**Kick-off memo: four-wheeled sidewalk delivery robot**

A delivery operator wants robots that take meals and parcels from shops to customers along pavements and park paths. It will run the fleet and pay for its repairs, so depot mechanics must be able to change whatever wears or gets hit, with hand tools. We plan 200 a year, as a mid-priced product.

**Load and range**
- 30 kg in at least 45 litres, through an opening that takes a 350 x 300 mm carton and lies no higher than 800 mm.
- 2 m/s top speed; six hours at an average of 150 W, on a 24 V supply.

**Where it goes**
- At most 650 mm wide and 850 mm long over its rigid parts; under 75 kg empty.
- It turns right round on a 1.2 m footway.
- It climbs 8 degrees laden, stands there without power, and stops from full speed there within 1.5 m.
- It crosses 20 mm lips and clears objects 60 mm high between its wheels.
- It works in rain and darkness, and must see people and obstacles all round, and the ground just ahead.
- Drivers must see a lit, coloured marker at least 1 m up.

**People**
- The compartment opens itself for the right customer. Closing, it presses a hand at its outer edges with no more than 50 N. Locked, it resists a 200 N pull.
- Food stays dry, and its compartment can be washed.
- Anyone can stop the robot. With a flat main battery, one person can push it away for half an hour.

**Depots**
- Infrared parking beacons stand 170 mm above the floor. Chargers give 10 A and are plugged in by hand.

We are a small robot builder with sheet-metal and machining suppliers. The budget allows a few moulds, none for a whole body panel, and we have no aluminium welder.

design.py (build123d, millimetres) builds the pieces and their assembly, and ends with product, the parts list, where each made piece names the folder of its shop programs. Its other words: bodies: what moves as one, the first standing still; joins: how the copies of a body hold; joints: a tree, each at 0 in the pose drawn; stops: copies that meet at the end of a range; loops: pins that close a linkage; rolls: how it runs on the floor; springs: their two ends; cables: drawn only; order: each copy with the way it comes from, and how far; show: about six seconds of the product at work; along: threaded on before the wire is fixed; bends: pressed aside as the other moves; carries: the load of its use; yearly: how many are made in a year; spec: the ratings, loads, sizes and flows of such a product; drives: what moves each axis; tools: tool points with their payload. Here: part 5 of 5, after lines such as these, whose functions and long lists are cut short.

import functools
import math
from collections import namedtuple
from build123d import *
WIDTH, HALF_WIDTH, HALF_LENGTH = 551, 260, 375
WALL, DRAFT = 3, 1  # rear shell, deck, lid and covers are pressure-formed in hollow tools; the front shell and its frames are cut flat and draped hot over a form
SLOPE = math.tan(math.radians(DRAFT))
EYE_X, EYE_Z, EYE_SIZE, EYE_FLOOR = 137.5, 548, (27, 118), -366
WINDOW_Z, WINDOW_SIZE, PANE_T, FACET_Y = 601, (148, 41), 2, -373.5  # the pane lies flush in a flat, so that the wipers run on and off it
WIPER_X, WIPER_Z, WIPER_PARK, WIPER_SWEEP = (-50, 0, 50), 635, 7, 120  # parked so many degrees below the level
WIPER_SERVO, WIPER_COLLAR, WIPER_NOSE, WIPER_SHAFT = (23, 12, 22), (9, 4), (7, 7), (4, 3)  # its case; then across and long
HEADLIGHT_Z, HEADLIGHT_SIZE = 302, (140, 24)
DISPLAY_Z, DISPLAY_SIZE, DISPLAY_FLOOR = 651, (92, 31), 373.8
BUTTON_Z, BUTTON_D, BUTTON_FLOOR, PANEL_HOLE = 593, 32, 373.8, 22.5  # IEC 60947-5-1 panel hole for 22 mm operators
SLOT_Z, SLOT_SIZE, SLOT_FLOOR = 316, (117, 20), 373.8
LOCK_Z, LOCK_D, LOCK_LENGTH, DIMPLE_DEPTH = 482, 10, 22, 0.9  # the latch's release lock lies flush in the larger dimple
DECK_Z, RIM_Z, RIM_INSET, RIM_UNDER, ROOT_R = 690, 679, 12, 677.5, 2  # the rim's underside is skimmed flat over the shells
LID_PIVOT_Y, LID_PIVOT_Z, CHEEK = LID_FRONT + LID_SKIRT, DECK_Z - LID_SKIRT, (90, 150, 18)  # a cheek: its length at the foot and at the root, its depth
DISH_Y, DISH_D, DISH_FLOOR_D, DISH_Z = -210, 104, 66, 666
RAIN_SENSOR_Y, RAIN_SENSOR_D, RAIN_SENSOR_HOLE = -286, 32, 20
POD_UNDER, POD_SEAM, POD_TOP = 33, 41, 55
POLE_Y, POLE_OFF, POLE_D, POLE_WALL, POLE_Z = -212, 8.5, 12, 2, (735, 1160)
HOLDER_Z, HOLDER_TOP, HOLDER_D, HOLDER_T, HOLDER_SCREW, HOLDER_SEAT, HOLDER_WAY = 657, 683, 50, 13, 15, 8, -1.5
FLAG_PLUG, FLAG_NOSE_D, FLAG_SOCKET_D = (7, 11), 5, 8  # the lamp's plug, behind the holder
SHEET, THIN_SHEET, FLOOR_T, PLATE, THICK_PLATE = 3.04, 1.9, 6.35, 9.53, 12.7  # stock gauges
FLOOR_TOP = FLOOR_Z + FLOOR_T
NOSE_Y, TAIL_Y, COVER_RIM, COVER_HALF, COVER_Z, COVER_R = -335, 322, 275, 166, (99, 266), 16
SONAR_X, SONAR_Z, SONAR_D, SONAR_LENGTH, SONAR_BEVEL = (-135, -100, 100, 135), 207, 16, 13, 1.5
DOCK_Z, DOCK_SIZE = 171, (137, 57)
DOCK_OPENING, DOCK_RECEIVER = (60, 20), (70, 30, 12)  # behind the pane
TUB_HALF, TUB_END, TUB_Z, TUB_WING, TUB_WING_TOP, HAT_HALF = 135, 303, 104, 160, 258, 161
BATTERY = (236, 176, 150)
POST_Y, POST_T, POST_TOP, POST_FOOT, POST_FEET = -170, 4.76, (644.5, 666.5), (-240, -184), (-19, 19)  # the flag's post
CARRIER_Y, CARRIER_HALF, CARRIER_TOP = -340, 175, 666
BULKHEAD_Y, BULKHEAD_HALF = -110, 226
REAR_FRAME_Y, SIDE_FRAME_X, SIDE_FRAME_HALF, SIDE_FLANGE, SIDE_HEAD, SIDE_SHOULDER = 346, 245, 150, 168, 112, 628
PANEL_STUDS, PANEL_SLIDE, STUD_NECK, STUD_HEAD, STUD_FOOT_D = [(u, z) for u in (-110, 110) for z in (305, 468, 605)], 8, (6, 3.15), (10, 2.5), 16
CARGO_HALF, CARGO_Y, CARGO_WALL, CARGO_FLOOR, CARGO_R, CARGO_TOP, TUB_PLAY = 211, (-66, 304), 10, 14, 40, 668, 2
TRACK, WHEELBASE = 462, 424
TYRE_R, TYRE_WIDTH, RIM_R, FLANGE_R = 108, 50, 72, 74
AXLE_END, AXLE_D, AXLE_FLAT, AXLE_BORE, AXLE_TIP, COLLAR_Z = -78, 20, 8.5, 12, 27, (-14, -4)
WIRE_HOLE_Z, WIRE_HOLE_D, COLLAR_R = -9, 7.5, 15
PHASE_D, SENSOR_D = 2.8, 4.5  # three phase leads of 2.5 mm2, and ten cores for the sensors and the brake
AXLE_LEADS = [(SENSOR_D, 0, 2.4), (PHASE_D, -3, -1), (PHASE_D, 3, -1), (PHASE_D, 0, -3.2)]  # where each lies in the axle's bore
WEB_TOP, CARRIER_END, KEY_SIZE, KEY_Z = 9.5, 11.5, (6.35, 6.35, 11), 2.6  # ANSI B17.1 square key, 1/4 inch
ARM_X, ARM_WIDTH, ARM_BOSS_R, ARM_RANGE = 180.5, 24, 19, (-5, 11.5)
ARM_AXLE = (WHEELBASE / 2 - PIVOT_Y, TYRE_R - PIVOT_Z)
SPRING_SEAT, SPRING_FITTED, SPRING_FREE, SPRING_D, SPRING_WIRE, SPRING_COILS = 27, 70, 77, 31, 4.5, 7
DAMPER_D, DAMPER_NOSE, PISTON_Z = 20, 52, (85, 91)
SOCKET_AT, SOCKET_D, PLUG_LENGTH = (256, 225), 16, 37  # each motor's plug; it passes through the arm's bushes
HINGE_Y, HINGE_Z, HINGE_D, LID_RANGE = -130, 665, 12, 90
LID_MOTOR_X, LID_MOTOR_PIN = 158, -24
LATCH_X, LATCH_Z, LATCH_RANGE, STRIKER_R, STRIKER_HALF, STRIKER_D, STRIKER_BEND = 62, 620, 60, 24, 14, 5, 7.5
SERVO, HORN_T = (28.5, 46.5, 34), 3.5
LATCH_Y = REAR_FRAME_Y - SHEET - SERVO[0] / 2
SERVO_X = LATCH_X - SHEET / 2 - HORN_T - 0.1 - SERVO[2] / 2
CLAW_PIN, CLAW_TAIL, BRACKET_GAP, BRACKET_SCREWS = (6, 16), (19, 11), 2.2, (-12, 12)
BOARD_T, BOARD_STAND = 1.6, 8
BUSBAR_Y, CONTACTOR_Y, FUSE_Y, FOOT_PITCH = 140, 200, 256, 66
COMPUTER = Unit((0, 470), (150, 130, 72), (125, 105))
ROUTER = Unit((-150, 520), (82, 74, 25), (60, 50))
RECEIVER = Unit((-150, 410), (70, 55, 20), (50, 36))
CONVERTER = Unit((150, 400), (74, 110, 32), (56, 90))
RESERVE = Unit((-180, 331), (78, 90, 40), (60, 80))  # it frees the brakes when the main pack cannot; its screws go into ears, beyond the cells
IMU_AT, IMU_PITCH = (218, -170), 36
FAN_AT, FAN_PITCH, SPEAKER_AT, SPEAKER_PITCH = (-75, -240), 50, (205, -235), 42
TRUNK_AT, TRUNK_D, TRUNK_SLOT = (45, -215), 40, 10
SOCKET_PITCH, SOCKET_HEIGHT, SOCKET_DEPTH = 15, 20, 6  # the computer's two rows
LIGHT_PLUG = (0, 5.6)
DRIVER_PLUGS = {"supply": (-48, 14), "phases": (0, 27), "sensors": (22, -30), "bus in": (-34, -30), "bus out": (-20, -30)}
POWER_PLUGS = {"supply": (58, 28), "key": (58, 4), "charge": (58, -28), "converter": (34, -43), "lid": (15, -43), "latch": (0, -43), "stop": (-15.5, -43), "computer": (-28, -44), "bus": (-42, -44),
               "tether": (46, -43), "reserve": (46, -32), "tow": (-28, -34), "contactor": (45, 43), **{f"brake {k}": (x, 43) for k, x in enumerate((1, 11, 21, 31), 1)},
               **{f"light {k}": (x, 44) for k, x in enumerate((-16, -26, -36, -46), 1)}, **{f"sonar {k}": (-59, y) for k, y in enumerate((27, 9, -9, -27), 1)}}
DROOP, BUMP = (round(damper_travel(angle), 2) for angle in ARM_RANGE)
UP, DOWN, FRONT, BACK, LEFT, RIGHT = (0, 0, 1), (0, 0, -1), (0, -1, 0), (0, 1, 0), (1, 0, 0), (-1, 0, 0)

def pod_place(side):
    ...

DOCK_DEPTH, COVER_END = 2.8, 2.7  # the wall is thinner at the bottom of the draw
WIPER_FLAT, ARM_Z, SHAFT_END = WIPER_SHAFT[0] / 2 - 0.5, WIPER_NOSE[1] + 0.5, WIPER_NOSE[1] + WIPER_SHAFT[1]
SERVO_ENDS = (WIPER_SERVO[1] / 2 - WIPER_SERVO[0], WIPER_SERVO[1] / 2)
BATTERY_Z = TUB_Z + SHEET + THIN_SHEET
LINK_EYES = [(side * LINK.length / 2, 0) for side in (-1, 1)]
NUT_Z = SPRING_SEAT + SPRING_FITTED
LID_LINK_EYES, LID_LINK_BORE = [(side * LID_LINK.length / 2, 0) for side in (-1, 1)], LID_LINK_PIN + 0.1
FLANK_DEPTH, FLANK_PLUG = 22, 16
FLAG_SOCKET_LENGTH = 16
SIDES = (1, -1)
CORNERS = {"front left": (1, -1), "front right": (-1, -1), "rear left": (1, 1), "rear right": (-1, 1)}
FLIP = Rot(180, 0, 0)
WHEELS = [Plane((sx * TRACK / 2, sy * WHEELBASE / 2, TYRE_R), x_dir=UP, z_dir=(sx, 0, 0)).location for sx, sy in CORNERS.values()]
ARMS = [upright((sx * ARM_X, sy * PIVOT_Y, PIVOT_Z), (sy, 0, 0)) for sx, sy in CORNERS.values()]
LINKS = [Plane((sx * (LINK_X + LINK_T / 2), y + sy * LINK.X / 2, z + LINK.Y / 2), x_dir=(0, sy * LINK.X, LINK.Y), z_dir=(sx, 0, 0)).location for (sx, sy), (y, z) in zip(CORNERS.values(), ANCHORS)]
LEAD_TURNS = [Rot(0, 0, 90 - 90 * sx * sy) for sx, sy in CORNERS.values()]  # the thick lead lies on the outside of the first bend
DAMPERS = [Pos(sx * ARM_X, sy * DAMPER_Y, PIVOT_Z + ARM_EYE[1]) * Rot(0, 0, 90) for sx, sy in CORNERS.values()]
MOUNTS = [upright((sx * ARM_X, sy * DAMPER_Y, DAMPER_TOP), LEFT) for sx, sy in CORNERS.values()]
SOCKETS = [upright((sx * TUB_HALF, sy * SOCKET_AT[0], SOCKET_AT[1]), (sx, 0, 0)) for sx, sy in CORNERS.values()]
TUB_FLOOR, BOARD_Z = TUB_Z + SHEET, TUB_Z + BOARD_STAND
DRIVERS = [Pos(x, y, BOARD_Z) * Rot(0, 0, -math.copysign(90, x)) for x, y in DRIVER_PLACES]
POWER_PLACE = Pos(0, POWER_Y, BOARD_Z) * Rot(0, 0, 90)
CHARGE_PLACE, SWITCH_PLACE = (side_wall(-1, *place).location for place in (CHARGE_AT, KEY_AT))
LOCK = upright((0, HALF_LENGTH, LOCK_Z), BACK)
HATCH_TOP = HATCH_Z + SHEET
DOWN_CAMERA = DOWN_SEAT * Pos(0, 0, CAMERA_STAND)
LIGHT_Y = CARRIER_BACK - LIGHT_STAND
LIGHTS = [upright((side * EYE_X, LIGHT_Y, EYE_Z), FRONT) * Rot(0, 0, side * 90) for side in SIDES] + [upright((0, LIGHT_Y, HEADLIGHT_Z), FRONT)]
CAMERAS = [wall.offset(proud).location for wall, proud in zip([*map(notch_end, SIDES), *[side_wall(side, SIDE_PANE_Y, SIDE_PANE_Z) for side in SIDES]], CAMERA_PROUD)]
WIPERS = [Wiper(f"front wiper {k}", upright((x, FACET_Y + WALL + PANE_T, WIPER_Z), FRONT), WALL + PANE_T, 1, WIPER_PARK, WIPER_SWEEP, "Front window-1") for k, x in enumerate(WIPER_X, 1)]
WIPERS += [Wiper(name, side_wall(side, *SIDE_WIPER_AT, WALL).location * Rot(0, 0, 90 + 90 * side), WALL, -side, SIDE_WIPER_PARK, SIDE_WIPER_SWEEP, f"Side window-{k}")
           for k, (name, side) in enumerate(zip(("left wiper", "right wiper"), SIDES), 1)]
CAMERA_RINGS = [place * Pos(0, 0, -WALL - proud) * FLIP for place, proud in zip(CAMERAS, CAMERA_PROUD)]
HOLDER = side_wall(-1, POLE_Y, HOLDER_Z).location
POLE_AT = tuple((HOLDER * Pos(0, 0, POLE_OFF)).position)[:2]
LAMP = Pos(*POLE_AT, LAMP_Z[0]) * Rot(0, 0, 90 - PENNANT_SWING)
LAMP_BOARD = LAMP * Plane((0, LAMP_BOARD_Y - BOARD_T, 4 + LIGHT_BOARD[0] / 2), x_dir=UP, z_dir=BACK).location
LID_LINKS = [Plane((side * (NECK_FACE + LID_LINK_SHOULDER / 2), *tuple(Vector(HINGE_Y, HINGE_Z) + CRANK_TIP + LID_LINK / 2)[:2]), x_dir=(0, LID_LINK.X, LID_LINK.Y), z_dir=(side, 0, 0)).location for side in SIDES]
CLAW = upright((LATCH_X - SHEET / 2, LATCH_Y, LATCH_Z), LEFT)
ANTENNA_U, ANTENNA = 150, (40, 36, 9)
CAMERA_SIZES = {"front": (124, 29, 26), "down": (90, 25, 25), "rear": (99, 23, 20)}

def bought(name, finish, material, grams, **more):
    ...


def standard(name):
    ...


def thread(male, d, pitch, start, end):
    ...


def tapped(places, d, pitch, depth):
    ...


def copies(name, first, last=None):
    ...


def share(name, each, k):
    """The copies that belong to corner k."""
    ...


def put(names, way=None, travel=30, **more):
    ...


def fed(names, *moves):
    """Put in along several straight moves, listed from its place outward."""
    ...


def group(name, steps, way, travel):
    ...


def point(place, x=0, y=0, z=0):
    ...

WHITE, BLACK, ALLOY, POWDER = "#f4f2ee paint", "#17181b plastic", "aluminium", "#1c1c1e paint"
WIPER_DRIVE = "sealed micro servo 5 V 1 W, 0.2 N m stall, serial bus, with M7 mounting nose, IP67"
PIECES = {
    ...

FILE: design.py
    "Wiper servo": bought(WIPER_DRIVE, BLACK, "PA6", 13, threads=[thread(True, WIPER_NOSE[0], 0.75, (0, 0, 0), (0, 0, WIPER_NOSE[1]))]),
    "Wiper spindle": bought(WIPER_DRIVE, "stainless steel", "stainless steel", 1, threads=[thread(False, 2, 0.4, (0, 0, SHAFT_END), (0, 0, SHAFT_END - 5))]),
    "Wiper nut": bought("panel nut M7 x 0.75, with sealing face", "blackened steel", "stainless steel", 0.7, threads=tapped([(0, 0)], WIPER_NOSE[0], 0.75, 2)),
    "Flag spring base": bought("hollow close-wound spring base for a flag whip, 13 x 52, with 12 mm stud and 8 mm spigot; it leans from 0.9 N m", WHITE, "stainless steel", 58),
    "Flag plug": bought("sealed angled push-in plug 7 mm, 2 poles, keyed, IP67", BLACK, "TPE", 1),
    "Flag socket": bought("sealed panel socket M8, 2 poles, keyed, IP67", "nickel", "brass", 5, threads=[thread(True, FLAG_SOCKET_D, 1, (0, 0, -POST_T), (0, 0, 0))]),
    "Floor seal": bought("self-adhesive closed-cell EPDM foam tape 6 x 4.5", "black rubber", "foam", 8),
    "Small grommet": bought("rubber grommet for a 20 mm hole", "black rubber", "rubber EPDM", 2),
    "Clinch nut M5": {"bought": "CLINCH M5"}, "Clinch nut M4": {"bought": "CLINCH M4"}, "Board standoff": {"bought": "STANDOFF M3x8"}, "Light standoff": {"bought": "STANDOFF M3x12"},
    **{name + " screw": standard("TAPPING 3.5x13") for name in ("Cover", "Shell", "Face")}, "Pod screw": standard("TAPPING 4.2x22"),
    # every machine screw is bought with a nylon locking patch, and the axle nuts are set with thread lock
    **{name: standard(size) for name, size in {
        "Floor screw": "ISO10642 M5x12", "Hatch screw": "ISO10642 M4x10", "Board screw": "ISO7380 M3x6", "Camera screw": "ISO7380 M3x6", "Claw screw": "ISO7380 M3x6", "Servo screw": "ISO7380 M3x10",
        "Unit screw with nylon patch": "ISO7380 M4x8", "Top screw with nylon patch": "ISO7380 M4x10", "Rim screw": "ISO7380 M3x12", "Tyre screw": "ISO7380 M3x12", "Fan screw": "ISO7380 M4x20", "Frame screw with nylon patch": "ISO7380 M5x10", "Collar screw with nylon patch": "ISO7380 M5x12",
        "Pivot screw": "ISO7380 M8x16", "Brake screw": "ISO4762 M3x25", "Block screw": "ISO4762 M5x20", "Clamp screw": "ISO4762 M5x30", "Set screw": "ISO4026 M5x6", "Striker nut": "ISO4035 M5",
        "Neck screw": "ISO4762 M4x16", "Stand screw": "ISO7380 M4x12", "Wiper screw": "ISO4762 M2x5", "Cargo screw": "ISO7380 M5x30",
        "Post screw": "ISO7380 M5x10", "Holder screw": "ISO4762 M5x16", "Deck screw": "ISO7380 M4x10", "Bracket screw": "ISO7380 M4x10", "Flank screw": "ISO7380 M4x8"}.items()},
}

LID_LINK_NAMES = ("left lid link", "right lid link")
BODIES = {"frame": [], "lid": ["Lid-1", "Lid liner-1", "Lid gasket-1", "Striker-1", *copies("Striker nut", 4), *copies("Gooseneck", 2), *copies("Lid pivot pin", 2), "Lid link screw-2", "Lid link screw-4",
                               *copies("Neck screw", 4), *copies("Lid stiffener", 2), *copies("Striker washer", 2)],
          "cranks": ["Hinge shaft-1", "Lid motor output-1", *copies("Lid crank", 2), *copies("Hinge pin", 3), "Lid link screw-1", "Lid link screw-3"],
          **{name: [f"Lid link-{k}"] for k, name in enumerate(LID_LINK_NAMES, 1)},
          "claw": ["Latch claw-1", "Latch servo horn-1", *copies("Claw screw", 2)]}
JOINTS = [{"name": "latch", "type": "hinge", "on": "frame", "moves": "claw", "at": [LATCH_X, LATCH_Y, LATCH_Z], "axis": RIGHT, "range": [0, LATCH_RANGE]},
          {"name": "lid drive", "type": "hinge", "on": "frame", "moves": "cranks", "at": [0, HINGE_Y, HINGE_Z], "axis": LEFT, "range": [0, LID_RANGE], "after": {"latch": LATCH_RANGE}},
          {"name": "lid", "type": "hinge", "on": "frame", "moves": "lid", "at": [0, LID_PIVOT_Y, LID_PIVOT_Z], "axis": LEFT},
          *[{"name": name, "type": "hinge", "on": "cranks", "moves": name, "at": point(place, *LID_LINK_EYES[0]), "axis": LEFT} for name, place in zip(LID_LINK_NAMES, LID_LINKS)]]
DRIVES = [{"joint": "lid drive", "by": ["Lid motor-1", "Lid motor output-1"], "rated": 6, "peak": 8, "speed": 45, "brake": True},
          {"joint": "latch", "by": ["Latch servo-1", "Latch servo horn-1"], "rated": 0.8, "peak": 3.3, "speed": 270}]
JOINS = [
    *[[nut_, "Chassis tub-1", "press"] for nut_ in copies("Clinch nut M5", 8) + copies("Clinch nut M4", 6) + copies("Board standoff", 20) + copies("Drain plug", 5, 6)],
    *[[nut_, "Bay hatch-1", "press"] for nut_ in copies("Clinch nut M4", 16, 19)],
    *[[hose_, "Deck-1", "press"] for hose_ in [*copies("Drain hose", 6), "Dish hose-1"]], *[[plug, "Floor-1", "press"] for plug in copies("Drain plug", 4)],
    *[[nut_, "Bulkhead-1", "press"] for nut_ in copies("Clinch nut M5", 9, 18) + copies("Clinch nut M4", 13, 15) + copies("Clinch nut M4", 22, 29)],
    *[[post, "Camera carrier-1", "press"] for post in copies("Light standoff", 6) + copies("Clinch nut M4", 20, 21)], ["Claw pin-1", "Latch bracket-1", "press"],
    *[[nut_, frame, "press"] for nut_, frame in zip(copies("Clinch nut M4", 7, 12), ["Side frame-1"] * 2 + ["Side frame-2"] * 2 + ["Rear frame-1"] * 2)],
    *[[pin, hub, "press"] for pin, hub in zip(copies("Hinge pin", 3), ("Lid crank-2", "Lid motor output-1", "Lid crank-1"))], *[[pin, "Hinge shaft-1", "press"] for pin in copies("Hinge pin", 3)],
    *[[f"{name}-{k}", f"{base}-{k}", "press"] for name, base in (("Lid pivot pin", "Gooseneck"), ("Stand bush", "Lid stand")) for k in (1, 2)],
    # panes, sensors, trims, the pods, the lid's stands and the floor are bedded in polyurethane sealant or foam tape; the face is only screwed, on butyl that stays soft
    *[[name, "Face-1", "glue"] for name in ["Front window-1", "Path window-1", *copies("Eye diffuser", 2), *copies("Side window", 2)]],
    *[[name, wall, "glue"] for kind, count, wall in (("Front boss", 4, "Front shell-1"), ("Rear boss", 6, "Rear shell-1"), ("Nose boss", 4, "Nose-1"), ("Cover boss", 4, "Rear cover-1"), ("Deck bracket", 2, "Deck-1"))
      for name in copies(kind, count)],
    *[[name, f"Side panel-{k}", "glue"] for k in (1, 2) for name in share("Panel stud", 6, k) + share("Seam strip", 2, k)],
    *[[name, "Rear shell-1", "glue"] for name in ["Rear window-1", "Display-1", *copies("Bumper", 2)]],
    *[[name, "Nose-1", "glue"] for name in ["Dock window-1", "Dock receiver-1", "Cover tape-1", *copies("Ultrasonic sensor", 4)]], *[[name, "Rear cover-1", "glue"] for name in ("Rating plate-1", "Cover tape-2")],
    *[[f"{name}-{k}", f"Pod base-{k}", "glue"] for name in ("Pod cap", "Antenna") for k in (1, 2)], *[[name, "Deck-1", "glue"] for name in ["Light sensor-1", "Deck lip-1", "Deck seal-1", *copies("Pod base", 2), *copies("Lid stand", 2)]],
    ["Face frame-1", "Front shell-1", "glue"], ["Band frame-1", "Front shell-1", "glue"], ["Light band-1", "Band frame-1", "glue"],
    ["Lid-1", "Lid liner-1", "glue"], ["Lid gasket-1", "Lid liner-1", "glue"], ["Cargo seal-1", "Cargo tub-1", "glue"],
    *[[name, "Chassis tub-1", "glue"] for name in ["Floor-1", "Battery tray-1", *copies("Thermal pad", 4), *copies("Cover seal", 2)]], ["Floor seal-1", "Floor-1", "glue"],
    *[[f"{name}-{k}", base, "glue"] for name, base in (("Battery pad", "Battery hatch-1"), ("Lid stiffener", "Lid liner-1"), ("Pod plate", "Deck-1")) for k in (1, 2)],
    ["Flag spring base-1", "Pole holder-1", "glue"], ["Flag pole-1", "Flag spring base-1", "glue"], ["Flag plug-1", "Pole holder-1", "glue"],
    ["Flag plug-1", "Flag socket-1", "press"], ["Charge plug-1", "Charge socket-1", "press"], ["Switch plug-1", "Main switch-1", "press"],
    *[[f"Ball stud-{k}", f"Stud grommet-{k}", "snap"] for k in range(1, 7)],
    ["Lamp socket-1", "Flag pole-1", "glue"], ["Lamp tube-1", "Lamp socket-1", "glue"], ["Lamp cap-1", "Lamp tube-1", "glue"],
    ["Light board-4", "Lamp socket-1", "glue"], ["Pennant staff-1", "Lamp socket-1", "glue"], ["Pennant staff-1", "Lamp cap-1", "glue"], ["Pennant-1", "Pennant staff-1", "glue"],
]
LOOPS = [{"between": [name, "lid"], "at": point(place, *LID_LINK_EYES[1]), "axis": LEFT} for name, place in zip(LID_LINK_NAMES, LID_LINKS)]
STOPS = [{"joint": "lid drive", "at": LID_RANGE, "between": [crank_, "Bulkhead-1"]} for crank_ in copies("Lid crank", 2)]
SPRINGS, CORNER_STEPS = [], []
WHEEL_SPEED = round(math.degrees(2000 / TYRE_R))  # 2 m/s
BENDS = [[f"Wiper blade-{k}", name] for k, w in enumerate(WIPERS, 1) for name in (w.pane, "Face-1")[:1 + (w.wall > WALL)]]

for k, w in enumerate(WIPERS, 1):
    BODIES[w.name] = [f"Wiper {name}-{k}" for name in ("spindle", "arm", "blade", "screw")]
    JOINTS.append({"name": w.name, "type": "hinge", "on": "frame", "moves": w.name, "at": point(w.seat), "axis": [round(w.way * v, 5) for v in Plane(w.seat).z_dir], "range": [0, w.sweep]})
    DRIVES.append({"joint": w.name, "by": [f"Wiper servo-{k}", f"Wiper spindle-{k}"], "rated": 0.05, "peak": 0.2, "speed": 400})
    JOINS.append([f"Wiper blade-{k}", f"Wiper arm-{k}", "glue"])

for k, (corner, (sx, sy)) in enumerate(CORNERS.items(), 1):
    def own(*names):
        return [f"{name}-{k}" for name in names]
    arm_, axle_, link_, wheel_, damper_, rod_ = (f"{corner} {name}" for name in ("arm", "axle", "link", "wheel", "damper", "damper rod"))
    strut, out, inward = DAMPERS[k - 1], (sx, 0, 0), (-sx, 0, 0)
    bushes, link_bushes, (anchor_screw, lever_screw), sleeves = share("Pivot bush", 4, k), share("Link bush", 2, k), share("Link screw", 2, k), share("Wire sleeve", 2, k)
    BODIES[arm_] = own("Swing arm", "Lower damper pin", "Pin clip") + bushes
    BODIES[axle_] = own("Axle", "Torque lever", "Clamp screw", "Axle circlip", "Axle cable seal", "Axle key", "Stator carrier", "Wheel stator", "Axle washer", "Axle nut", "Brake field", "Wheel encoder",
                        "Thrust washer", "Inner bearing inner ring", "Outer bearing inner ring") + [lever_screw] + sleeves + share("Brake screw", 3, k)
    BODIES[link_] = own("Torque link") + link_bushes
    BODIES[wheel_] = own("Wheel housing", "Wheel cover", "Tyre", "Tyre cushion", "Tyre ring", "Wheel rotor", "Encoder magnet", "Brake disc", "Shaft seal", "Cover O-ring", "Inner bearing outer ring",
                         "Outer bearing outer ring") + share("Rim screw", 6, k) + share("Tyre screw", 6, k)
    BODIES[damper_], BODIES[rod_] = own("Damper body", "Preload ring"), own("Damper rod", "Bump stop")
    JOINTS += [{"name": arm_, "type": "hinge", "on": "frame", "moves": arm_, "at": point(ARMS[k - 1]), "axis": [sy, 0, 0], "range": ARM_RANGE, "holds_by": "load"},  # the ground moves it against its spring
               {"name": axle_, "type": "hinge", "on": arm_, "moves": axle_, "at": point(ARMS[k - 1], *ARM_AXLE), "axis": LEFT},
               {"name": link_, "type": "hinge", "on": "frame", "moves": link_, "at": point(LINKS[k - 1], *LINK_EYES[0]), "axis": LEFT},
               {"name": wheel_, "type": "hinge", "on": axle_, "moves": wheel_, "at": point(WHEELS[k - 1]), "axis": LEFT},
               {"name": damper_, "type": "hinge", "on": "frame", "moves": damper_, "at": point(MOUNTS[k - 1]), "axis": LEFT},
               {"name": rod_, "type": "slide", "on": damper_, "moves": rod_, "at": point(strut, z=DAMPER_NOSE), "axis": UP, "range": [DROOP, BUMP]}]
    LOOPS += [{"between": [rod_, arm_], "at": point(strut), "axis": LEFT}, {"between": [link_, axle_], "at": point(LINKS[k - 1], *LINK_EYES[1]), "axis": LEFT}]
    STOPS += [{"joint": arm_, "at": ARM_RANGE[0], "between": own("Damper rod", "Damper body")}, {"joint": arm_, "at": ARM_RANGE[1], "between": own("Bump stop", "Damper body")}]
    SPRINGS.append({"copy": f"Suspension spring-{k}", "from": [rod_, point(strut, z=SPRING_SEAT)], "to": [damper_, point(strut, z=NUT_Z)]})
    DRIVES.append({"joint": wheel_, "by": own("Wheel stator", "Wheel rotor"), "rated": 7.5, "peak": 22, "speed": WHEEL_SPEED, "brake": True})
    JOINS += [[*own(a, b), how] for a, b, how in (
        ("Wheel stator", "Stator carrier", "glue"), ("Wheel rotor", "Wheel housing", "glue"), ("Encoder magnet", "Wheel housing", "glue"), ("Tyre", "Tyre ring", "glue"), ("Tyre", "Tyre cushion", "overmould"), ("Wheel encoder", "Axle", "glue"),
        ("Inner bearing outer ring", "Wheel cover", "press"), ("Outer bearing outer ring", "Wheel housing", "press"), ("Shaft seal", "Wheel cover", "press"), ("Axle cable seal", "Axle", "press"),
        ("Torque lever", "Axle", "clamp"), ("Axle circlip", "Axle", "snap"), ("Wheel plug", "Wheel socket", "press"), ("Pin clip", "Lower damper pin", "snap"))]
    JOINS.append([f"Pin clip-{k + 4}", f"Upper damper pin-{k}", "snap"])
    JOINS += [[name, *own(base), how] for names, base, how in ((bushes, "Swing arm", "press"), (link_bushes, "Torque link", "press"), (sleeves, "Axle", "glue")) for name in names]
    CORNER_STEPS += [
        *group(corner + " torque link", [put(own("Torque link")), put(link_bushes[0], inward, 10), put(link_bushes[1], out, 10), put(own("Torque lever"), out, 10), put(lever_screw, inward, 22)], out, 30),
        put(anchor_screw, out, 22), put(own("Shaft spacer"), out, 50),
        *group(corner + " suspension", [
            put(own("Swing arm")), put(bushes[::2], (sy, 0, 0), 20), put(bushes[1::2], (-sy, 0, 0), 20),
            *group(corner + " strut", [put(own("Damper body", "Damper rod", "Bump stop")), put(own("Suspension spring"), UP, 130), put(own("Preload ring"), UP, 60)], UP, 40),
            put(own("Lower damper pin"), out, 45), put(own("Pin clip"), DOWN, 15)], out, 45),
        put(own("Pivot washer"), out, 10), put(own("Pivot screw"), out, 20),
        *group(corner + " hub motor", [
            put(own("Axle")), put(own("Axle key") + sleeves[:1], UP, 10), put(sleeves[1], DOWN, 10), put(own("Axle cable seal"), inward, 12),
            *group(corner + " stator", [put(own("Stator carrier")), put(own("Wheel stator"), out, 40)], out, 50),
            put(own("Axle washer"), out, 25), put(own("Axle nut"), out, 25), put(own("Brake field", "Brake disc"), out, 20), put(share("Brake screw", 3, k), out, 30), put(own("Wheel encoder"), out, 20),
            *group(corner + " rotor", [put(own("Wheel housing")), put(own("Encoder magnet"), inward, 65), put(own("Outer bearing inner ring", "Outer bearing outer ring"), inward, 55),
                                       put(own("Wheel rotor"), inward, 45), *group(corner + " tyre", [put(own("Tyre ring")), put(own("Tyre cushion"), inward, 50), put(own("Tyre"), inward, 50)], out, 50),
                                       put(share("Tyre screw", 6, k), out, 20)], out, 65),
            *group(corner + " cover", [put(own("Wheel cover")), put(own("Shaft seal"), out, 25), put(own("Inner bearing inner ring", "Inner bearing outer ring"), out, 15),
                                       put(own("Cover O-ring"), out, 10)], inward, 70),
            put(share("Rim screw", 6, k), inward, 20), put(own("Thrust washer"), inward, 45)], out, 50),
        fed(own("Axle circlip"), (-sx * 5, 0, 0), (0, 0, -45)), put(own("Clamp screw"), (0, -sx, 0), 35), put(own("Wheel plug"), out, 15)]


def each_side(step):
    """The steps for the left side and then for the right; step takes the side's number and its outward way."""
    return [s for k, side in enumerate(SIDES, 1) for s in step(k, (side, 0, 0), (-side, 0, 0))]


def normal_of(place):
    return tuple(Plane(place).z_dir)


def wiper_steps(k, out, inward):
    return [put([f"Wiper servo-{k}", f"Wiper spindle-{k}"], inward, 20), put(f"Wiper nut-{k}", out, 10),
            *group(f"wiper {k}", [put(f"Wiper arm-{k}"), put(f"Wiper blade-{k}", inward, 5)], out, 10), put(f"Wiper screw-{k}", out, 10)]


def collar_steps(k, out, inward):
    return [put([f"Pivot collar-{k}", f"Pivot collar-{k + 2}"], out, 70), put(share("Collar screw with nylon patch", 3, k) + share("Collar screw with nylon patch", 3, k + 2), inward, 20)]


FRAME_SCREW, OFF_FLANK, INTO_FLANK = "Frame screw with nylon patch", normal_of(HOLDER), normal_of(HOLDER * FLIP)
ORDER = [
    put("Chassis tub-1"), put(copies("Clinch nut M5", 8) + copies("Clinch nut M4", 6) + copies("Board standoff", 20) + copies("Drain plug", 5, 6), DOWN, 12), put(copies("Cover seal", 2), DOWN, 170),
    # the covers go on while the tub is empty, so that a driver lies in line with their screws
    *group("nose", [put("Nose-1"), put(["Dock window-1", *copies("Ultrasonic sensor", 4)], FRONT, 25), put(["Dock receiver-1", *copies("Nose boss", 4)], BACK, 60), put("Cover tape-1", UP, 10)], FRONT, 40), put(copies("Cover screw", 4), BACK, 40),
    *group("rear cover", [put("Rear cover-1"), put("Rating plate-1", BACK, 5), put(copies("Cover boss", 4), FRONT, 50), put("Cover tape-2", UP, 10)], BACK, 40), put(copies("Cover screw", 5, 8), FRONT, 40),
    put("Battery tray-1", UP, 180),
    # the collars' screws are tightened only when each shaft lies in both of its collars
    *collar_steps(1, LEFT, RIGHT), put(copies("Cross shaft", 2), RIGHT, 380), *collar_steps(2, RIGHT, LEFT), put(copies("Set screw", 4), DOWN, 10),
    put([*copies("Thermal pad", 4), "Distribution block-1", "Contactor-1", "Main fuse-1"], UP, 180), put(copies("Unit screw with nylon patch", 6), UP, 180),
    put([*copies("Motor driver board", 4), "Power board-1"], UP, 180), put(copies("Board screw", 20), UP, 180),
    *each_side(lambda k, out, inward: [put([f"Wheel socket-{k}", f"Wheel socket-{k + 2}"], out, 70), put([f"Socket nut-{k}", f"Socket nut-{k + 2}"], inward, 20)]),
    *CORNER_STEPS,
    *group("floor", [put("Floor-1"), put("Floor seal-1", in_place="wound"), put(copies("Damper mount", 4) + copies("Drain plug", 4), DOWN, 10), put(copies("Floor screw", 9, 16), UP, 15)], UP, 40),
    put(copies("Floor screw", 8), UP, 15),
    *each_side(lambda k, out, inward: [put([f"Upper damper pin-{k}", f"Upper damper pin-{k + 2}"], out, 40)]),
    *[fed([f"Pin clip-{k}"], (0, -sy * 30, 0), (sx * 120, 0, 0)) for k, (sx, sy) in enumerate(CORNERS.values(), 5)],
    put("Battery-1", UP, 180), put(["Battery hatch gasket-1", "Bay hatch gasket-1"], UP, 10), *group("hatch", [put("Battery hatch-1"), put(copies("Battery pad", 2), DOWN, 10)], UP, 30),
    *group("bay hatch", [put("Bay hatch-1"), put(copies("Clinch nut M4", 16, 19), DOWN, 5), put("Grommet-1", UP, 10)], UP, 30), put(copies("Hatch screw", 12), UP, 14),
    put(["Fan-1", "Speaker-1", "Inertial unit-1"], UP, 10), put(copies("Fan screw", 4) + copies("Unit screw with nylon patch", 7, 12), UP, 25),
    *group("camera carrier", [
        put("Camera carrier-1"), put(copies("Light standoff", 6) + copies("Small grommet", 4) + copies("Stud grommet", 6) + copies("Clinch nut M4", 20, 21), BACK, 15),
        put(["Front depth camera-1", *copies("Light board", 3)], FRONT, 10),
        put(copies("Board screw", 21, 26), FRONT, 10),
        *group("path camera", [put("Path depth camera-1"), put(copies("Camera spacer", 2), (0, 1, 1), 8)], (0, -1, -1), 45), put(copies("Camera screw", 2), BACK, 10), put(copies("Camera screw", 3, 4), (0, 1, 1), 8)], UP, 20),
    put(copies(FRAME_SCREW, 4), UP, 420),
    *group("rear frame", [
        put("Rear frame-1"), put(copies("Clinch nut M4", 11, 12), DOWN, 5), put("Small grommet-5", FRONT, 10), put(["Rear depth camera-1", *copies("Servo grommet", 2)], BACK, 10), put(copies("Camera screw", 5, 6), FRONT, 10),
        *group("latch", [put(["Latch servo-1", "Latch servo horn-1"]), put("Latch claw-1", LEFT, 10), put(copies("Claw screw", 2), LEFT, 10),
                         *group("latch bracket", [put("Latch bracket-1"), put("Claw pin-1", RIGHT, 15)], LEFT, 10)], FRONT, 20),
        put(copies("Bracket screw", 2) + copies("Servo screw", 2), BACK, 12)], UP, 20),
    put(copies(FRAME_SCREW, 9, 11), UP, 420),
    *group("bulkhead", [put("Bulkhead-1"), put(copies("Clinch nut M5", 9, 12), BACK, 5), put(copies("Clinch nut M4", 13, 15) + copies("Clinch nut M4", 26, 29), DOWN, 5),
                        *each_side(lambda k, out, inward: [put(copies("Clinch nut M5", 10 + 3 * k, 12 + 3 * k), inward, 5), put(copies("Clinch nut M4", 20 + 2 * k, 21 + 2 * k), out, 5)])], UP, 20),
    put(copies(FRAME_SCREW, 5, 8), UP, 420),
    put("Reserve battery-1", UP, 400), put(["Computer-1", "Router-1", "Satellite receiver-1", "Converter-1"], UP, 330),
    *group("hinge", [put("Hinge shaft-1"), put(["Lid motor-1", "Lid motor output-1"], LEFT, 120),
                     *each_side(lambda k, out, inward: [put(f"Hinge block-{k}", out, 35), put(f"Lid crank-{k}", out, 20)]), put(copies("Hinge pin", 3), FRONT, 25)], UP, 110),
    put(copies("Block screw", 4), FRONT, 25), fed(copies("Unit screw with nylon patch", 13, 36), (0, 40, 0), (0, 0, 360)),
    *each_side(lambda k, out, inward: [
        *group(f"side frame {k}", [put(f"Side frame-{k}"), put(copies("Clinch nut M4", 5 + 2 * k, 6 + 2 * k), DOWN, 5)], out, 40),
        put(copies(FRAME_SCREW, 9 + 3 * k, 11 + 3 * k), UP, 420), put(copies(FRAME_SCREW, 15 + 3 * k, 17 + 3 * k), out, 12)]),
    *group("flag post", [put("Flag post-1"), put("Flag socket-1", INTO_FLANK, 10)], UP, 420), put(copies("Post screw", 2), UP, 420),
    # the deck goes on while the sides are open, so that its hoses can be led into the floor
    *group("deck", [
        put("Deck-1"), put(["Deck lip-1", *copies("Deck bracket", 2)], DOWN, 40), put("Deck seal-1", in_place="wound"),
        put(["Emergency stop button-1", "Light sensor-1"], UP, 75), put("Panel nut-3", DOWN, 50), put(copies("Pod plate", 2), DOWN, 30),
        *[s for k in (1, 2) for s in group(f"pod {k}", [put(f"Pod base-{k}"), put(f"Antenna-{k}", UP, 10), put(f"Pod cap-{k}", UP, 10)], UP, 10)], put(copies("Pod screw", 4), DOWN, 25)], UP, 80),
    put(copies("Sealing washer", 9), UP, 30), put(copies("Top screw with nylon patch", 9), UP, 30), put(copies("Deck screw", 2), FRONT, 40),
    put(copies("Drain hose", 6), UP, 430), put("Dish hose-1", in_place="threaded"),
    # each gooseneck is swung down through its slot and pinned to its stand, and the link is screwed on through the open side
    *each_side(lambda k, out, inward: [
        *group(f"lid stand {k}", [put(f"Lid stand-{k}"), put(f"Stand bush-{k}", inward, 8)], UP, 35), put(copies("Sealing washer", 8 + 2 * k, 9 + 2 * k), UP, 30), put(share("Stand screw", 2, k), UP, 30),
        put(f"Gooseneck-{k}", UP, 40, turn={"at": [0, LID_PIVOT_Y, LID_PIVOT_Z], "axis": LEFT, "angle": 115}), put(f"Lid pivot pin-{k}", inward, 16),
        put(f"Lid link-{k}", out, 25), put(share("Lid link screw", 2, k), out, 25)]),
    *group("rear shell", [put("Rear shell-1"), put(["Rear window-1", "Display-1", "Lid button-1", "Release lock-1", *copies("Bumper", 2)], BACK, 140),
                          put(["Panel nut-2", "Lock nut-1", *copies("Rear boss", 6)], FRONT, 35)], BACK, 140),
    fed(copies("Shell screw", 6), (0, -70, 0), (0, 0, 420)),
    *group("cargo tub", [put("Cargo tub-1"), put("Cargo seal-1", in_place="wound"), put(copies("Cargo spacer", 2), UP, 25)], UP, 430), put(copies("Cargo washer", 2), UP, 400), put(copies("Cargo screw", 2), UP, 400),
    # the finished lid is laid on the goosenecks, with the latch's claw swung back; while the sides are open, a straight driver reaches its screws from below, through the gutter's slots
    *group("lid", [
        put("Lid liner-1"), put("Lid gasket-1", DOWN, 10), put(copies("Lid stiffener", 2), UP, 12), *group("striker", [put("Striker-1"), put(copies("Striker nut", 2), UP, 15)], DOWN, 15),
        put(copies("Striker washer", 2), UP, 14), put(copies("Striker nut", 3, 4), UP, 14), put("Lid-1", UP, 15)], UP, 60),
    put(copies("Neck screw", 4), DOWN, 120),
    *each_side(lambda k, out, inward: [
        {"group": f"side panel {k}", "steps": [put(f"Side panel-{k}"), put(share("Panel stud", 6, k) + share("Seam strip", 2, k), inward, 10)]},
        fed([f"@side panel {k}"], (0, -PANEL_SLIDE, 0), (40 * out[0], 0, 0))]),
    *group("front shell", [
        put("Front shell-1"), put(["Face frame-1", "Band frame-1", *copies("Front boss", 4)], BACK, 250), put("Light band-1", FRONT, 180), put(["Charge socket-1", "Main switch-1"], OFF_FLANK, 30),
        put(["Panel nut-1", "Panel nut-4"], INTO_FLANK, 25), put(["Charge plug-1", "Switch plug-1"], INTO_FLANK, 10),
        *group("face", [
            put("Face-1"), put(["Front window-1", *copies("Eye diffuser", 2)], FRONT, 10), put("Path window-1", FRONT, 30),
            *[put(f"{name}-{k}", normal_of(place), 30) for name, places in (("Side camera", CAMERAS), ("Camera lock ring", CAMERA_RINGS)) for k, place in enumerate(places, 1)],
            *each_side(lambda k, out, inward: [put(f"Side window-{k}", out, 10)])], FRONT, 200),
        put(copies("Face clamp", 4) + copies("Ball stud", 6), BACK, 15), put(copies("Face screw", 4), BACK, 20),
        *[step for k, w in enumerate(WIPERS, 1) for step in wiper_steps(k, normal_of(w.seat), normal_of(w.seat * FLIP))]], FRONT, 260),
    *each_side(lambda k, out, inward: [put(share("Flank screw", 2, k), (out[0], -SLOPE, 0), 12)]),
    *group("flag", [put("Flag pole-1"), put("Lamp socket-1", UP, 30), put("Light board-4", UP, 10), put("Lamp tube-1", UP, 150), put("Lamp cap-1", UP, 15),
                    put("Pennant-1", tuple(Plane(LAMP).x_dir), 15), put("Pennant staff-1", UP, 200), put("Flag spring base-1", DOWN, 45), put("Pole holder-1", DOWN, 25),
                    put("Flag plug-1", INTO_FLANK, 15)], OFF_FLANK, 20),
    put(copies("Holder screw", 2), OFF_FLANK, 25),
]

# Supply rails
#   25.2 V pack, 50 Ah, with its own protection, feeds
#     the drive rail, 88 A for seconds: fuse 80 A, contactor 100 A, a 25 A fuse for each of the four motor drivers (XT30 plugs, 2 x 2.5 mm2, 22 A peak each) and a 2 A fuse for the precharge lead;
#     the power board, 10 A: fuse 15 A, then the key switch. The converter has a 7.5 A blade fuse; each brake (1 A), lid and latch (2 A) and stop loop (0.5 A) have self-resetting ones.
#     Both return by the distribution block's negative bus. The drive rail is precharged through 22 ohms, and the contactor closes only when it is within 3 V of the pack.
#     The charger (10 A) comes in through an ideal diode, ahead of the key. It ends at 28.7 V, which leaves 95 Wh of room for braking downhill.
#   25.2 V reserve pack, 2.6 Ah, with its own protection and a 3 A self-resetting fuse: the four brakes (2 A) for an hour of towing. The main pack charges it through a diode and 150 ohms.
#   12 V, 10 A from the converter: computer 40 W, router 5 W, fan 1.5 W. 12 V from the power board: four light boards of 1.3 W, each on its own switch.
#   5 V from the computer's ports: three depth cameras, four side cameras, five wiper servos, receiver, inertial unit, light sensor, dock receiver, display, lid button, speaker.
#   5 V from the power board: four ultrasonic sensors. 5 V from each driver: its encoder and Hall sensors.
#   The power board pulses the 24 V brakes and the contactor's coil down to their holding power.
# Drivers and inputs
#   Each wheel's stator (3 x 2.5 mm2), encoder, Hall sensors and thermistor: its own driver board, through the sealed plug and the hollow axle. Its brake (24 V, 0.5 A): the power board, by the same plug.
#   Lid motor and latch servo: their built-in drivers, on 24 V and CAN from the power board. Wiper servos: their built-in drivers, on one serial bus from the computer.
#   Stop button: two of its break contacts feed the coils of the contactor and of the stop relay. Open, the contactor cuts the wheel drives, and the relay cuts lid, latch, precharge and
#   the brakes' supply. The brakes do not hang on the drive rail, so the turning motors cannot hold them off.
#   Charging socket: a plug in it opens a contact in the contactor's coil circuit; the controller reads this, and a gate keeps the brakes on.
#   Key at "tow": the reserve pack feeds the brakes through the stop button's third contact, the lid button's second pole and the relay's resting contact, with all else dead.
#   The robot can be pushed while that button is held, and brakes when it is let go. The release lock's cord draws the claw back without power.
#   CAN runs from the computer through the power board and the four drivers.
def cable(d, corners, finish="black rubber", arm=None, arm_from=0):
    """A cable along these corners, each bent at a little over three diameters. From corner arm_from on, it moves with the arm."""
    corners = [Vector(*c) for c in corners]
    ways = [(b - a).normalized() for a, b in zip(corners, corners[1:])]
    points = [(0, corners[0], ways[0])]
    for k, (before, after) in enumerate(zip(ways, ways[1:]), 1):
        reach = max(3.3 * d * math.tan(math.radians(before.get_angle(after)) / 2), 2 * d)
        points += [(k, corners[k] - before * reach, before), (k, corners[k] + after * reach, after)]
    points.append((len(ways), corners[-1], ways[-1]))
    return {"d": d, "finish": finish, "through": [[arm if arm and k >= arm_from else "frame", [round(v, 2) for v in p], [round(v, 3) for v in way]] for k, p, way in points]}


def loom(corners, radii, leads, body, fixed_from):
    """Leads side by side round square corners; each is (diameter, offset at the start, finish). They start on the body, and from corner fixed_from on they stand still."""
    corners = [Vector(*c) for c in corners]
    ways, found = [(b - a).normalized() for a, b in zip(corners, corners[1:])], []
    for d, offset, finish in leads:
        points = [(0, corners[0] + offset, ways[0])]
        for k, (before, after, radius) in enumerate(zip(ways, ways[1:], radii), 1):
            points.append((k, corners[k] - before * radius + offset, before))
            offset = offset.rotate(Axis((0, 0, 0), before.cross(after)), 90)
            points.append((k, corners[k] + after * radius + offset, after))
        points.append((len(ways), corners[-1] + offset, ways[-1]))
        found.append({"d": d, "finish": finish, "through": [[body if k < fixed_from else "frame", [round(v, 2) for v in p], [round(v, 3) for v in way]] for k, p, way in points]})
    return found


def raised(place, z):
    return (place[0], place[1], z)


def driver_plug(k, name):
    return point(DRIVERS[k], *DRIVER_PLUGS[name], BOARD_T)


def power_plug(name, pin=(0, 0)):
    return point(POWER_PLACE * Pos(*pin), *POWER_PLUGS[name], BOARD_T)


def rising(plug, z):
    return [plug, raised(plug, z)]


def falling(z, plug):
    return [raised(plug, z), plug]


def socket(k, row):
    """The computer's kth socket from the middle, in its upper (1) or lower (-1) row."""
    return (k * SOCKET_PITCH, BULKHEAD_Y - SOCKET_HEIGHT, COMPUTER.at[1] + row * (COMPUTER.size[1] / 2 - SOCKET_DEPTH))


def terminal(unit, u, row):
    """On the upper (1) or lower (-1) face of a unit on the bulkhead."""
    return (unit.at[0] + u, BULKHEAD_Y - unit.size[2] / 2, unit.at[1] + row * unit.size[1] / 2)


def trunk(u, v, low, high):
    """Up through the grommet."""
    return [(TRUNK_AT[0] + u, TRUNK_AT[1] + v, z) for z in (low, high)]


def beside_battery(side, z, y0, y1):
    return [(side * (BATTERY[0] / 2 + 6), y, z) for y in (y0, y1)]


def past_cargo(u, z):
    """Through the bulkhead and along the cargo tub's left side."""
    return [(u * SOCKET_PITCH, -97, z), (165, -97, z), (222, -40, z), (222, 307, z)]


def from_flank(place, reach, u=0):
    """Square to the plug on the back of the key switch or the charging socket."""
    return [point(place, u, 0, -reach), point(place, u, 0, -FLANK_DEPTH - FLANK_PLUG)]


def wiper_lead(k, end, beyond=0):
    """At the far (0) or the spindle's (1) end of a servo's case."""
    return point(WIPERS[k].seat, SERVO_ENDS[end] + beyond * (2 * end - 1), 0, -WIPER_COLLAR[1] - WIPER_SERVO[2] / 2)


def to_rear(u, z):
    return [*rising(socket(u, -1), z), *past_cargo(u, z)]


RED, BLUE, GREY = "red rubber", "blue rubber", "grey rubber"
BLOCK_TOP, FUSE_TOP, CONTACTOR_TOP, PACK_SOCKET = TUB_FLOOR + 30, TUB_FLOOR + 28, TUB_FLOOR + 58, (BATTERY[1] / 2 - 12, BATTERY_Z + BATTERY[2] - 15)
SONAR_INNER, SONAR_OUTER = [(100, -288)], [(135, -314), (116, -303), (108, -272)]
CABLES = [
    # drive rail
    cable(6, [(8, *PACK_SOCKET), (8, 120, PACK_SOCKET[1]), *falling(PACK_SOCKET[1], (16, FUSE_Y, FUSE_TOP))], RED),
    cable(6, [*rising((-16, FUSE_Y, FUSE_TOP), 192), *falling(192, (-9, CONTACTOR_Y, CONTACTOR_TOP))], RED),
    cable(6, [*rising((9, CONTACTOR_Y, CONTACTOR_TOP), 192), *falling(192, (7, BUSBAR_Y + 6, BLOCK_TOP))], RED),
    cable(6, [(-7, *PACK_SOCKET), *falling(PACK_SOCKET[1], (-7, BUSBAR_Y + 6, BLOCK_TOP))]),
    *[cable(5, [*rising((side * 20, BUSBAR_Y + 6, BLOCK_TOP), 165), *falling(165, driver_plug(k, "supply"))]) for k, side in ((2, 1), (3, -1))],
    *[cable(5, [*rising((side * 20, BUSBAR_Y - 8, BLOCK_TOP), 178), *beside_battery(side, 178, BUSBAR_Y - 8, -125), *falling(178, driver_plug(k, "supply"))]) for k, side in ((0, 1), (1, -1))],
    # power board
    cable(3.5, [*rising((-4, FUSE_Y + 6, FUSE_TOP), 204), (-60, 160, 204), *beside_battery(-1, 204, 125, -108), *falling(204, power_plug("supply", (0, 2.5)))], RED),
    cable(3.5, [*rising((-10, BUSBAR_Y - 8, BLOCK_TOP), 242), *beside_battery(-1, 242, BUSBAR_Y - 8, -108), *falling(242, power_plug("supply", (0, -2.5)))]),
    cable(3.5, [(-20, CONTACTOR_Y, 150), (-40, CONTACTOR_Y, 150), (-50, 160, 191), *beside_battery(-1, 191, 115, -115), *falling(191, power_plug("contactor", (-1.25, 0)))], GREY),
    cable(2, [*rising((-10, BUSBAR_Y - 1, BLOCK_TOP), 229), *beside_battery(-1, 229, BUSBAR_Y - 1, -115), *falling(229, power_plug("contactor", (2.5, 0)))], RED),  # precharge, behind its 2 A fuse
    *[cable(2, [*rising(power_plug("reserve", (u, 0)), 160), *trunk(u / 2 - 2, 4, 215, z), (-100, -150, z), *[(x, BULKHEAD_Y - RESERVE.size[2] / 2, z) for x in (-120, RESERVE.at[0] + RESERVE.size[0] / 2)]], finish)
      for u, z, finish in ((-2, RESERVE.at[1] - 4, RED), (2, RESERVE.at[1] + 4, "black rubber"))],
    cable(3, [*rising(power_plug("tow"), 160), *trunk(-3, -2, 215, 359), *past_cargo(-0.5, 359), (5, 307, 359), (5, 322, 390), (5, 322, BUTTON_Z), (5, BUTTON_FLOOR - 30, BUTTON_Z)], "yellow rubber"),
    # the leads to the front shell hang in loops, so that it can be drawn right off before they are unplugged
    cable(6, [*rising(power_plug("key"), 175), *trunk(-8, 8, 225, 330), (-40, -250, 540), (-130, -250, 540), *from_flank(SWITCH_PLACE, 130)], RED),
    cable(5, [*rising(power_plug("charge"), 160), *trunk(-1, 12, 215, 318), (-55, -222, 510), (-105, -222, 510), *from_flank(CHARGE_PLACE, 154, 1)], RED),
    cable(2.5, [*rising(power_plug("tether"), 160), *trunk(-6, 14, 215, 312), (-58, -217, 510), (-105, -217, 510), *from_flank(CHARGE_PLACE, 154, -3)], "yellow rubber"),
    cable(5, [*rising(power_plug("converter"), 160), *trunk(7, 10, 215, 308), *falling(308, terminal(CONVERTER, 20, -1))], RED),
    cable(4, [*rising(power_plug("lid"), 160), *trunk(12, 3, 215, 330), (200, -160, 330), (200, -160, 520), *falling(540, (LID_MOTOR_X, HINGE_Y, HINGE_Z - 100))]),
    cable(3.5, [*rising(power_plug("latch"), 160), *trunk(4, 3, 215, 335), *past_cargo(-1, 335), (SERVO_X, 307, 335), (SERVO_X, LATCH_Y, 380), (SERVO_X, LATCH_Y, LATCH_Z + 11.25 - SERVO[1])], GREY),
    cable(4, [*rising(power_plug("stop"), 160), *trunk(4, -4, 215, 540), *falling(585, (0, DISH_Y, DISH_Z - 45))], "yellow rubber"),
    # the latch's release cord
    cable(1.5, [point(LOCK, z=-LOCK_LENGTH), point(LOCK, z=-LOCK_LENGTH - 5.5), point(CLAW, *CLAW_TAIL, SHEET / 2)], "stainless steel", "claw", 2),
    # CAN
    cable(4, [*rising(power_plug("computer"), 160), *trunk(11, -6, 215, 372), *falling(372, socket(3, -1))], BLUE),
    cable(3, [*rising(power_plug("bus"), 145), *falling(145, driver_plug(0, "bus in"))], BLUE),
    cable(3, [*rising(driver_plug(0, "bus out"), 163), *beside_battery(1, 163, -125, 115), (65, 150, 152), *falling(152, driver_plug(2, "bus in"))], BLUE),
    cable(3, [*rising(driver_plug(2, "bus out"), 172), (0, 236, 172), *falling(172, driver_plug(3, "bus in"))], BLUE),
    cable(3, [*rising(driver_plug(3, "bus out"), 155), (-80, 150, 155), *beside_battery(-1, 163, 115, -125), *falling(163, driver_plug(1, "bus in"))], BLUE),
    *[cable(2.5, [(x, NOSE_Y + 1 + SONAR_LENGTH, SONAR_Z), *[(math.copysign(u, x), y, SONAR_Z) for u, y in way], *falling(SONAR_Z - 12, power_plug(f"sonar {k}"))], GREY)
      for k, x, way in zip((1, 2, 3, 4), SONAR_X, (SONAR_OUTER, SONAR_INNER, SONAR_INNER, SONAR_OUTER))],
    # 12 V
    cable(4, [*rising(terminal(CONVERTER, -10, -1), 322), *falling(322, socket(4, -1))], RED),
    cable(3, [*rising(terminal(CONVERTER, 5, -1), 300), (100, -190, 300), (-20, -190, 300), (-20, FAN_AT[1], HATCH_TOP + 8), (FAN_AT[0] + 30, FAN_AT[1], HATCH_TOP + 8)], RED),
    cable(3, [*rising(terminal(CONVERTER, -28, 1), 470), (110, -194, 466), (-130, -194, 466), *falling(466, terminal(ROUTER, 5, -1))], RED),
    # lights
    *[cable(2, [*rising(power_plug(f"light {k + 1}"), 150), *trunk(u, v, 215, z), *way, point(LIGHTS[k], *LIGHT_PLUG, BOARD_T + 1)], RED) for k, (u, v, z, way) in enumerate((
        (-11, -1, 500, [(112, -310, EYE_Z), (112, LIGHT_Y - BOARD_T - 1, EYE_Z)]), (-12, -5, 476, [(-112, -290, 476), (-112, -310, EYE_Z), (-112, LIGHT_Y - BOARD_T - 1, EYE_Z)]),
        (-9, -9, HEADLIGHT_Z + 23, [(0, -300, HEADLIGHT_Z + 23), (0, LIGHT_Y - BOARD_T - 1, HEADLIGHT_Z + 23)])))],
    cable(2, [*rising(power_plug("light 4"), 150), *trunk(-5, -12, 215, 520), (-170, -200, 630), point(HOLDER, 0, HOLDER_WAY, -55), point(HOLDER, 0, HOLDER_WAY, -WALL - FLAG_SOCKET_LENGTH)], RED),
    cable(2, [point(HOLDER, 0, HOLDER_WAY + FLAG_PLUG[0] / 2, POLE_OFF), raised(POLE_AT, POLE_Z[1] - 30),
              point(LAMP, 0, 0, -16), point(LAMP, 0, 0, 30), point(LAMP_BOARD, -14, LIGHT_PLUG[1], BOARD_T + 2), point(LAMP_BOARD, *LIGHT_PLUG, BOARD_T + 1)], RED),
    # the computer's ports
    cable(3.5, [point(DOWN_CAMERA, -CAMERA_SIZES["down"][0] / 2, 0, 8), point(DOWN_CAMERA, -70, 0, 8), (70, -270, 566), (30, -190, 566), *falling(566, socket(1, 1))]),

    cable(3.5, [(CAMERA_SIZES["front"][0] / 2, CARRIER_Y - 14, WINDOW_Z), (74, CARRIER_Y - 14, WINDOW_Z), (74, -250, WINDOW_Z), *falling(WINDOW_Z, socket(2, 1))]),
    *[cable(2.5, [point(place, z=-24), point(place, z=-40), (side * 195, y, z - 125), (side * 155, y, z - 125), (side * 120, -190, z), *falling(z, socket(side * u, 1))])
      for place, side, u, y, z in zip(CAMERAS, SIDES * 2, (4, 4, 3, 3), (-190, -190, -205, -205), (572, 572, 584, 584))],
    # the wipers' bus, of three cores, runs from the right side across the face to the left
    cable(3.5, [*rising(socket(-1, 1), 606), (-110, -183, 606), (-160, -178, 480), (-200, -178, 480), (-215, -192, 632), wiper_lead(4, 0, 25), wiper_lead(4, 0)], GREY),
    *[cable(3.5, [wiper_lead(side_one, 1), wiper_lead(side_one, 1, 30), (side * 185, -348, WIPER_Z), wiper_lead(front_one, end, 60), wiper_lead(front_one, end)], GREY)
      for side, side_one, front_one, end in ((-1, 4, 0, 0), (1, 3, 2, 1))],
    *[cable(3.5, [wiper_lead(k, 1), wiper_lead(k + 1, 0)], GREY) for k in (0, 1)],
    cable(2.5, [*rising((0, RAIN_SENSOR_Y, DECK_Z - 14), 610), (-30, -210, 596), *falling(596, socket(0, 1))], GREY),
    cable(4, [*rising(socket(-2, 1), 614), *falling(614, terminal(ROUTER, 28, 1))], GREY),
    cable(3, [*rising(socket(-4, -1), 360), *falling(360, terminal(RECEIVER, 15, -1))], GREY),
    cable(3, [*rising(socket(0, -1), 338), *falling(312, (*IMU_AT, FLOOR_TOP + 14))], GREY),
    cable(2.5, [*rising(socket(2, -1), 350), *falling(350, (*SPEAKER_AT, FLOOR_TOP + 24))], GREY),
    cable(3.5, [*to_rear(1, 326), (62, 307, 326), (62, 330, SLOT_Z), (62, REAR_FRAME_Y + 13, SLOT_Z), (CAMERA_SIZES["rear"][0] / 2, REAR_FRAME_Y + 13, SLOT_Z)]),
    cable(2.5, [(0, NOSE_Y + DOCK_DEPTH + COVER_END + DOCK_RECEIVER[2], DOCK_Z), (0, -280, DOCK_Z), *trunk(1, -13, 215, 385), *falling(385, socket(-1, -1))], GREY),
    cable(2.5, [*to_rear(-2, 343), (0, 307, 343), (0, 322, 380), (0, 322, BUTTON_Z), (0, BUTTON_FLOOR - 30, BUTTON_Z)], GREY),
    cable(2.5, [*to_rear(-3, 351), (-30, 307, 351), (-30, 325, 500), (-30, 366.5, 530), (-30, 366.5, DISPLAY_Z - DISPLAY_SIZE[1] / 2 + 5)], GREY),
    # antennas
    *[cable(2.5, [*[point(pod_place(side), u, 0, z) for u, z in ((ANTENNA_U - ANTENNA[0] / 2, POD_SEAM - 1), (0, POD_SEAM - 1), (0, -52))], *way], "brown rubber") for side, way in (
        (1, [(60, -168, 632), (-140, -168, 632), *falling(600, terminal(ROUTER, -10, 1))]), (-1, [(-175, -160, 590), (-175, -160, 460), *falling(460, terminal(RECEIVER, -20, 1))]))],
]
LOOM_X, LOOM_Z, LOOM_RADII = (TUB_HALF + 6, TUB_HALF + PLUG_LENGTH + 18), 160, (12, 17, 17, 17, 17)
for k, (corner, (sx, sy)) in enumerate(CORNERS.items()):
    wheel, axle_, socket_, (y, z) = WHEELS[k], corner + " axle", SOCKETS[k], (sy * SOCKET_AT[0], SOCKET_AT[1])
    mouth, twist = wheel * LEAD_TURNS[k], wheel * Rot(0, 0, -90)
    # from the axle's end, in a slack S, to the plug
    CABLES += loom([point(wheel, z=AXLE_END), (sx * LOOM_X[0], sy * WHEELBASE / 2, TYRE_R), (sx * LOOM_X[0], y, TYRE_R), (sx * LOOM_X[0], y, LOOM_Z), (sx * LOOM_X[1], y, LOOM_Z), (sx * LOOM_X[1], y, z),
                    point(socket_, z=PLUG_LENGTH)], LOOM_RADII,
                   [(d, Vector(point(mouth, u, v)) - mouth.position, "black rubber") for d, u, v in AXLE_LEADS], axle_, 3)
    # inside the hub
    bore = [[point(mouth, u, v, AXLE_END), point(mouth, u, v, AXLE_END + 13), point(twist, u, v, -46), point(twist, u, v, -30)] for d, u, v in AXLE_LEADS]
    CABLES += [cable(PHASE_D, [*way, point(twist, u, v, WIRE_HOLE_Z + w), *[point(wheel, x, -0.48 * u, WIRE_HOLE_Z + w) for x in (14, 26)], point(wheel, 45, -u, -14)], "yellow rubber", axle_)
               for way, (d, u, v), w in zip(bore[1:], AXLE_LEADS[1:], (-0.83, -0.83, 1.65))]
    CABLES += [
        cable(SENSOR_D, bore[0], GREY, axle_),
        cable(2.2, [bore[0][-1], *[point(wheel, *p) for p in ((2.4, 0.5, WIRE_HOLE_Z), (-12, 1.3, WIRE_HOLE_Z), (-28, 1.3, WIRE_HOLE_Z), (-36, 0, -16.3), (-44, 0, -16.3))]], GREY, axle_),
        cable(1.4, [bore[0][-1], *[point(wheel, *p) for p in ((2.4, -1.5, WIRE_HOLE_Z), (-21, -1.5, WIRE_HOLE_Z), (-21.5, -12.4, WIRE_HOLE_Z), (-21.5, -12.4, CARRIER_END))]], RED, axle_),
        cable(1.6, [bore[0][-1], point(wheel, 2.4, 0, -16), point(wheel, z=-6), point(wheel, z=AXLE_TIP)], GREY, axle_)]
    # from the socket to the driver, and to the power board's brake plug
    brake_z = 216 + 4 * sx
    CABLES += [
        cable(6.5, [point(socket_, 0, 2, -16), (sx * 88, y, z + 2), *falling(160, driver_plug(k, "phases"))]),
        cable(3, [point(socket_, 2.5, -4, -16), point(socket_, 2.5, -4, -55), *falling(165, driver_plug(k, "sensors"))], GREY),
        cable(2.5, [point(socket_, -2.5, -4, -16), point(socket_, -2.5, -4, -62), *([(sx * 73, 150, brake_z), *beside_battery(sx, brake_z, 115, -115)] if sy > 0 else []),
                    *falling(184 + 2 * k, power_plug(f"brake {k + 1}"))], RED)]

WHEEL_JOINTS = [corner + " wheel" for corner in CORNERS]

product = {
    "name": "Outdoor four-wheeled sidewalk delivery robot",
    "yearly": 200,
    "pieces": PIECES, "bodies": BODIES, "joins": JOINS, "joints": JOINTS, "loops": LOOPS, "stops": STOPS, "bends": BENDS, "springs": SPRINGS, "drives": DRIVES, "cables": CABLES, "order": ORDER,
    "rolls": {"along": FRONT, "wheels": [[joint, f"Tyre-{k}"] for k, joint in enumerate(WHEEL_JOINTS, 1)]},
    "tools": [{"on": "Cargo tub-1", "at": [0, sum(CARGO_Y) / 2, FLOOR_TOP + CARGO_FLOOR], "payload_kg": 30}],
    "carries": [{"on": ["Cargo tub-1"], "newtons": 300}],
    "show": [{"light": True, "seconds": 0.3}, *[{"move": {w.name: w.sweep * out for w in WIPERS}, "seconds": 0.4} for out in (1, 0)],
             *[{"move": {"roll": 150 * k, **{f"{corner} arm": 9 * (corner == lifted) for corner in CORNERS}}, "seconds": 0.4, "steady": True} for k, lifted in enumerate([*CORNERS, None], 1)],
             {"move": {"latch": LATCH_RANGE}, "seconds": 0.4}, {"move": {"lid drive": LID_RANGE}, "seconds": 2}, {"move": {"lid drive": 0}, "seconds": 2}, {"move": {"latch": 0}, "seconds": 0.4},
             {"move": {"roll": 0}, "seconds": 1.2}],
    "spec": {"size": [None, 2 * HALF_LENGTH, None], "grams": 67000, "volts": 24, "watts": 150, "run_hours": 6, "use": "vehicle, outdoor"},  # 97 kg laden, less 30 kg of payload
}
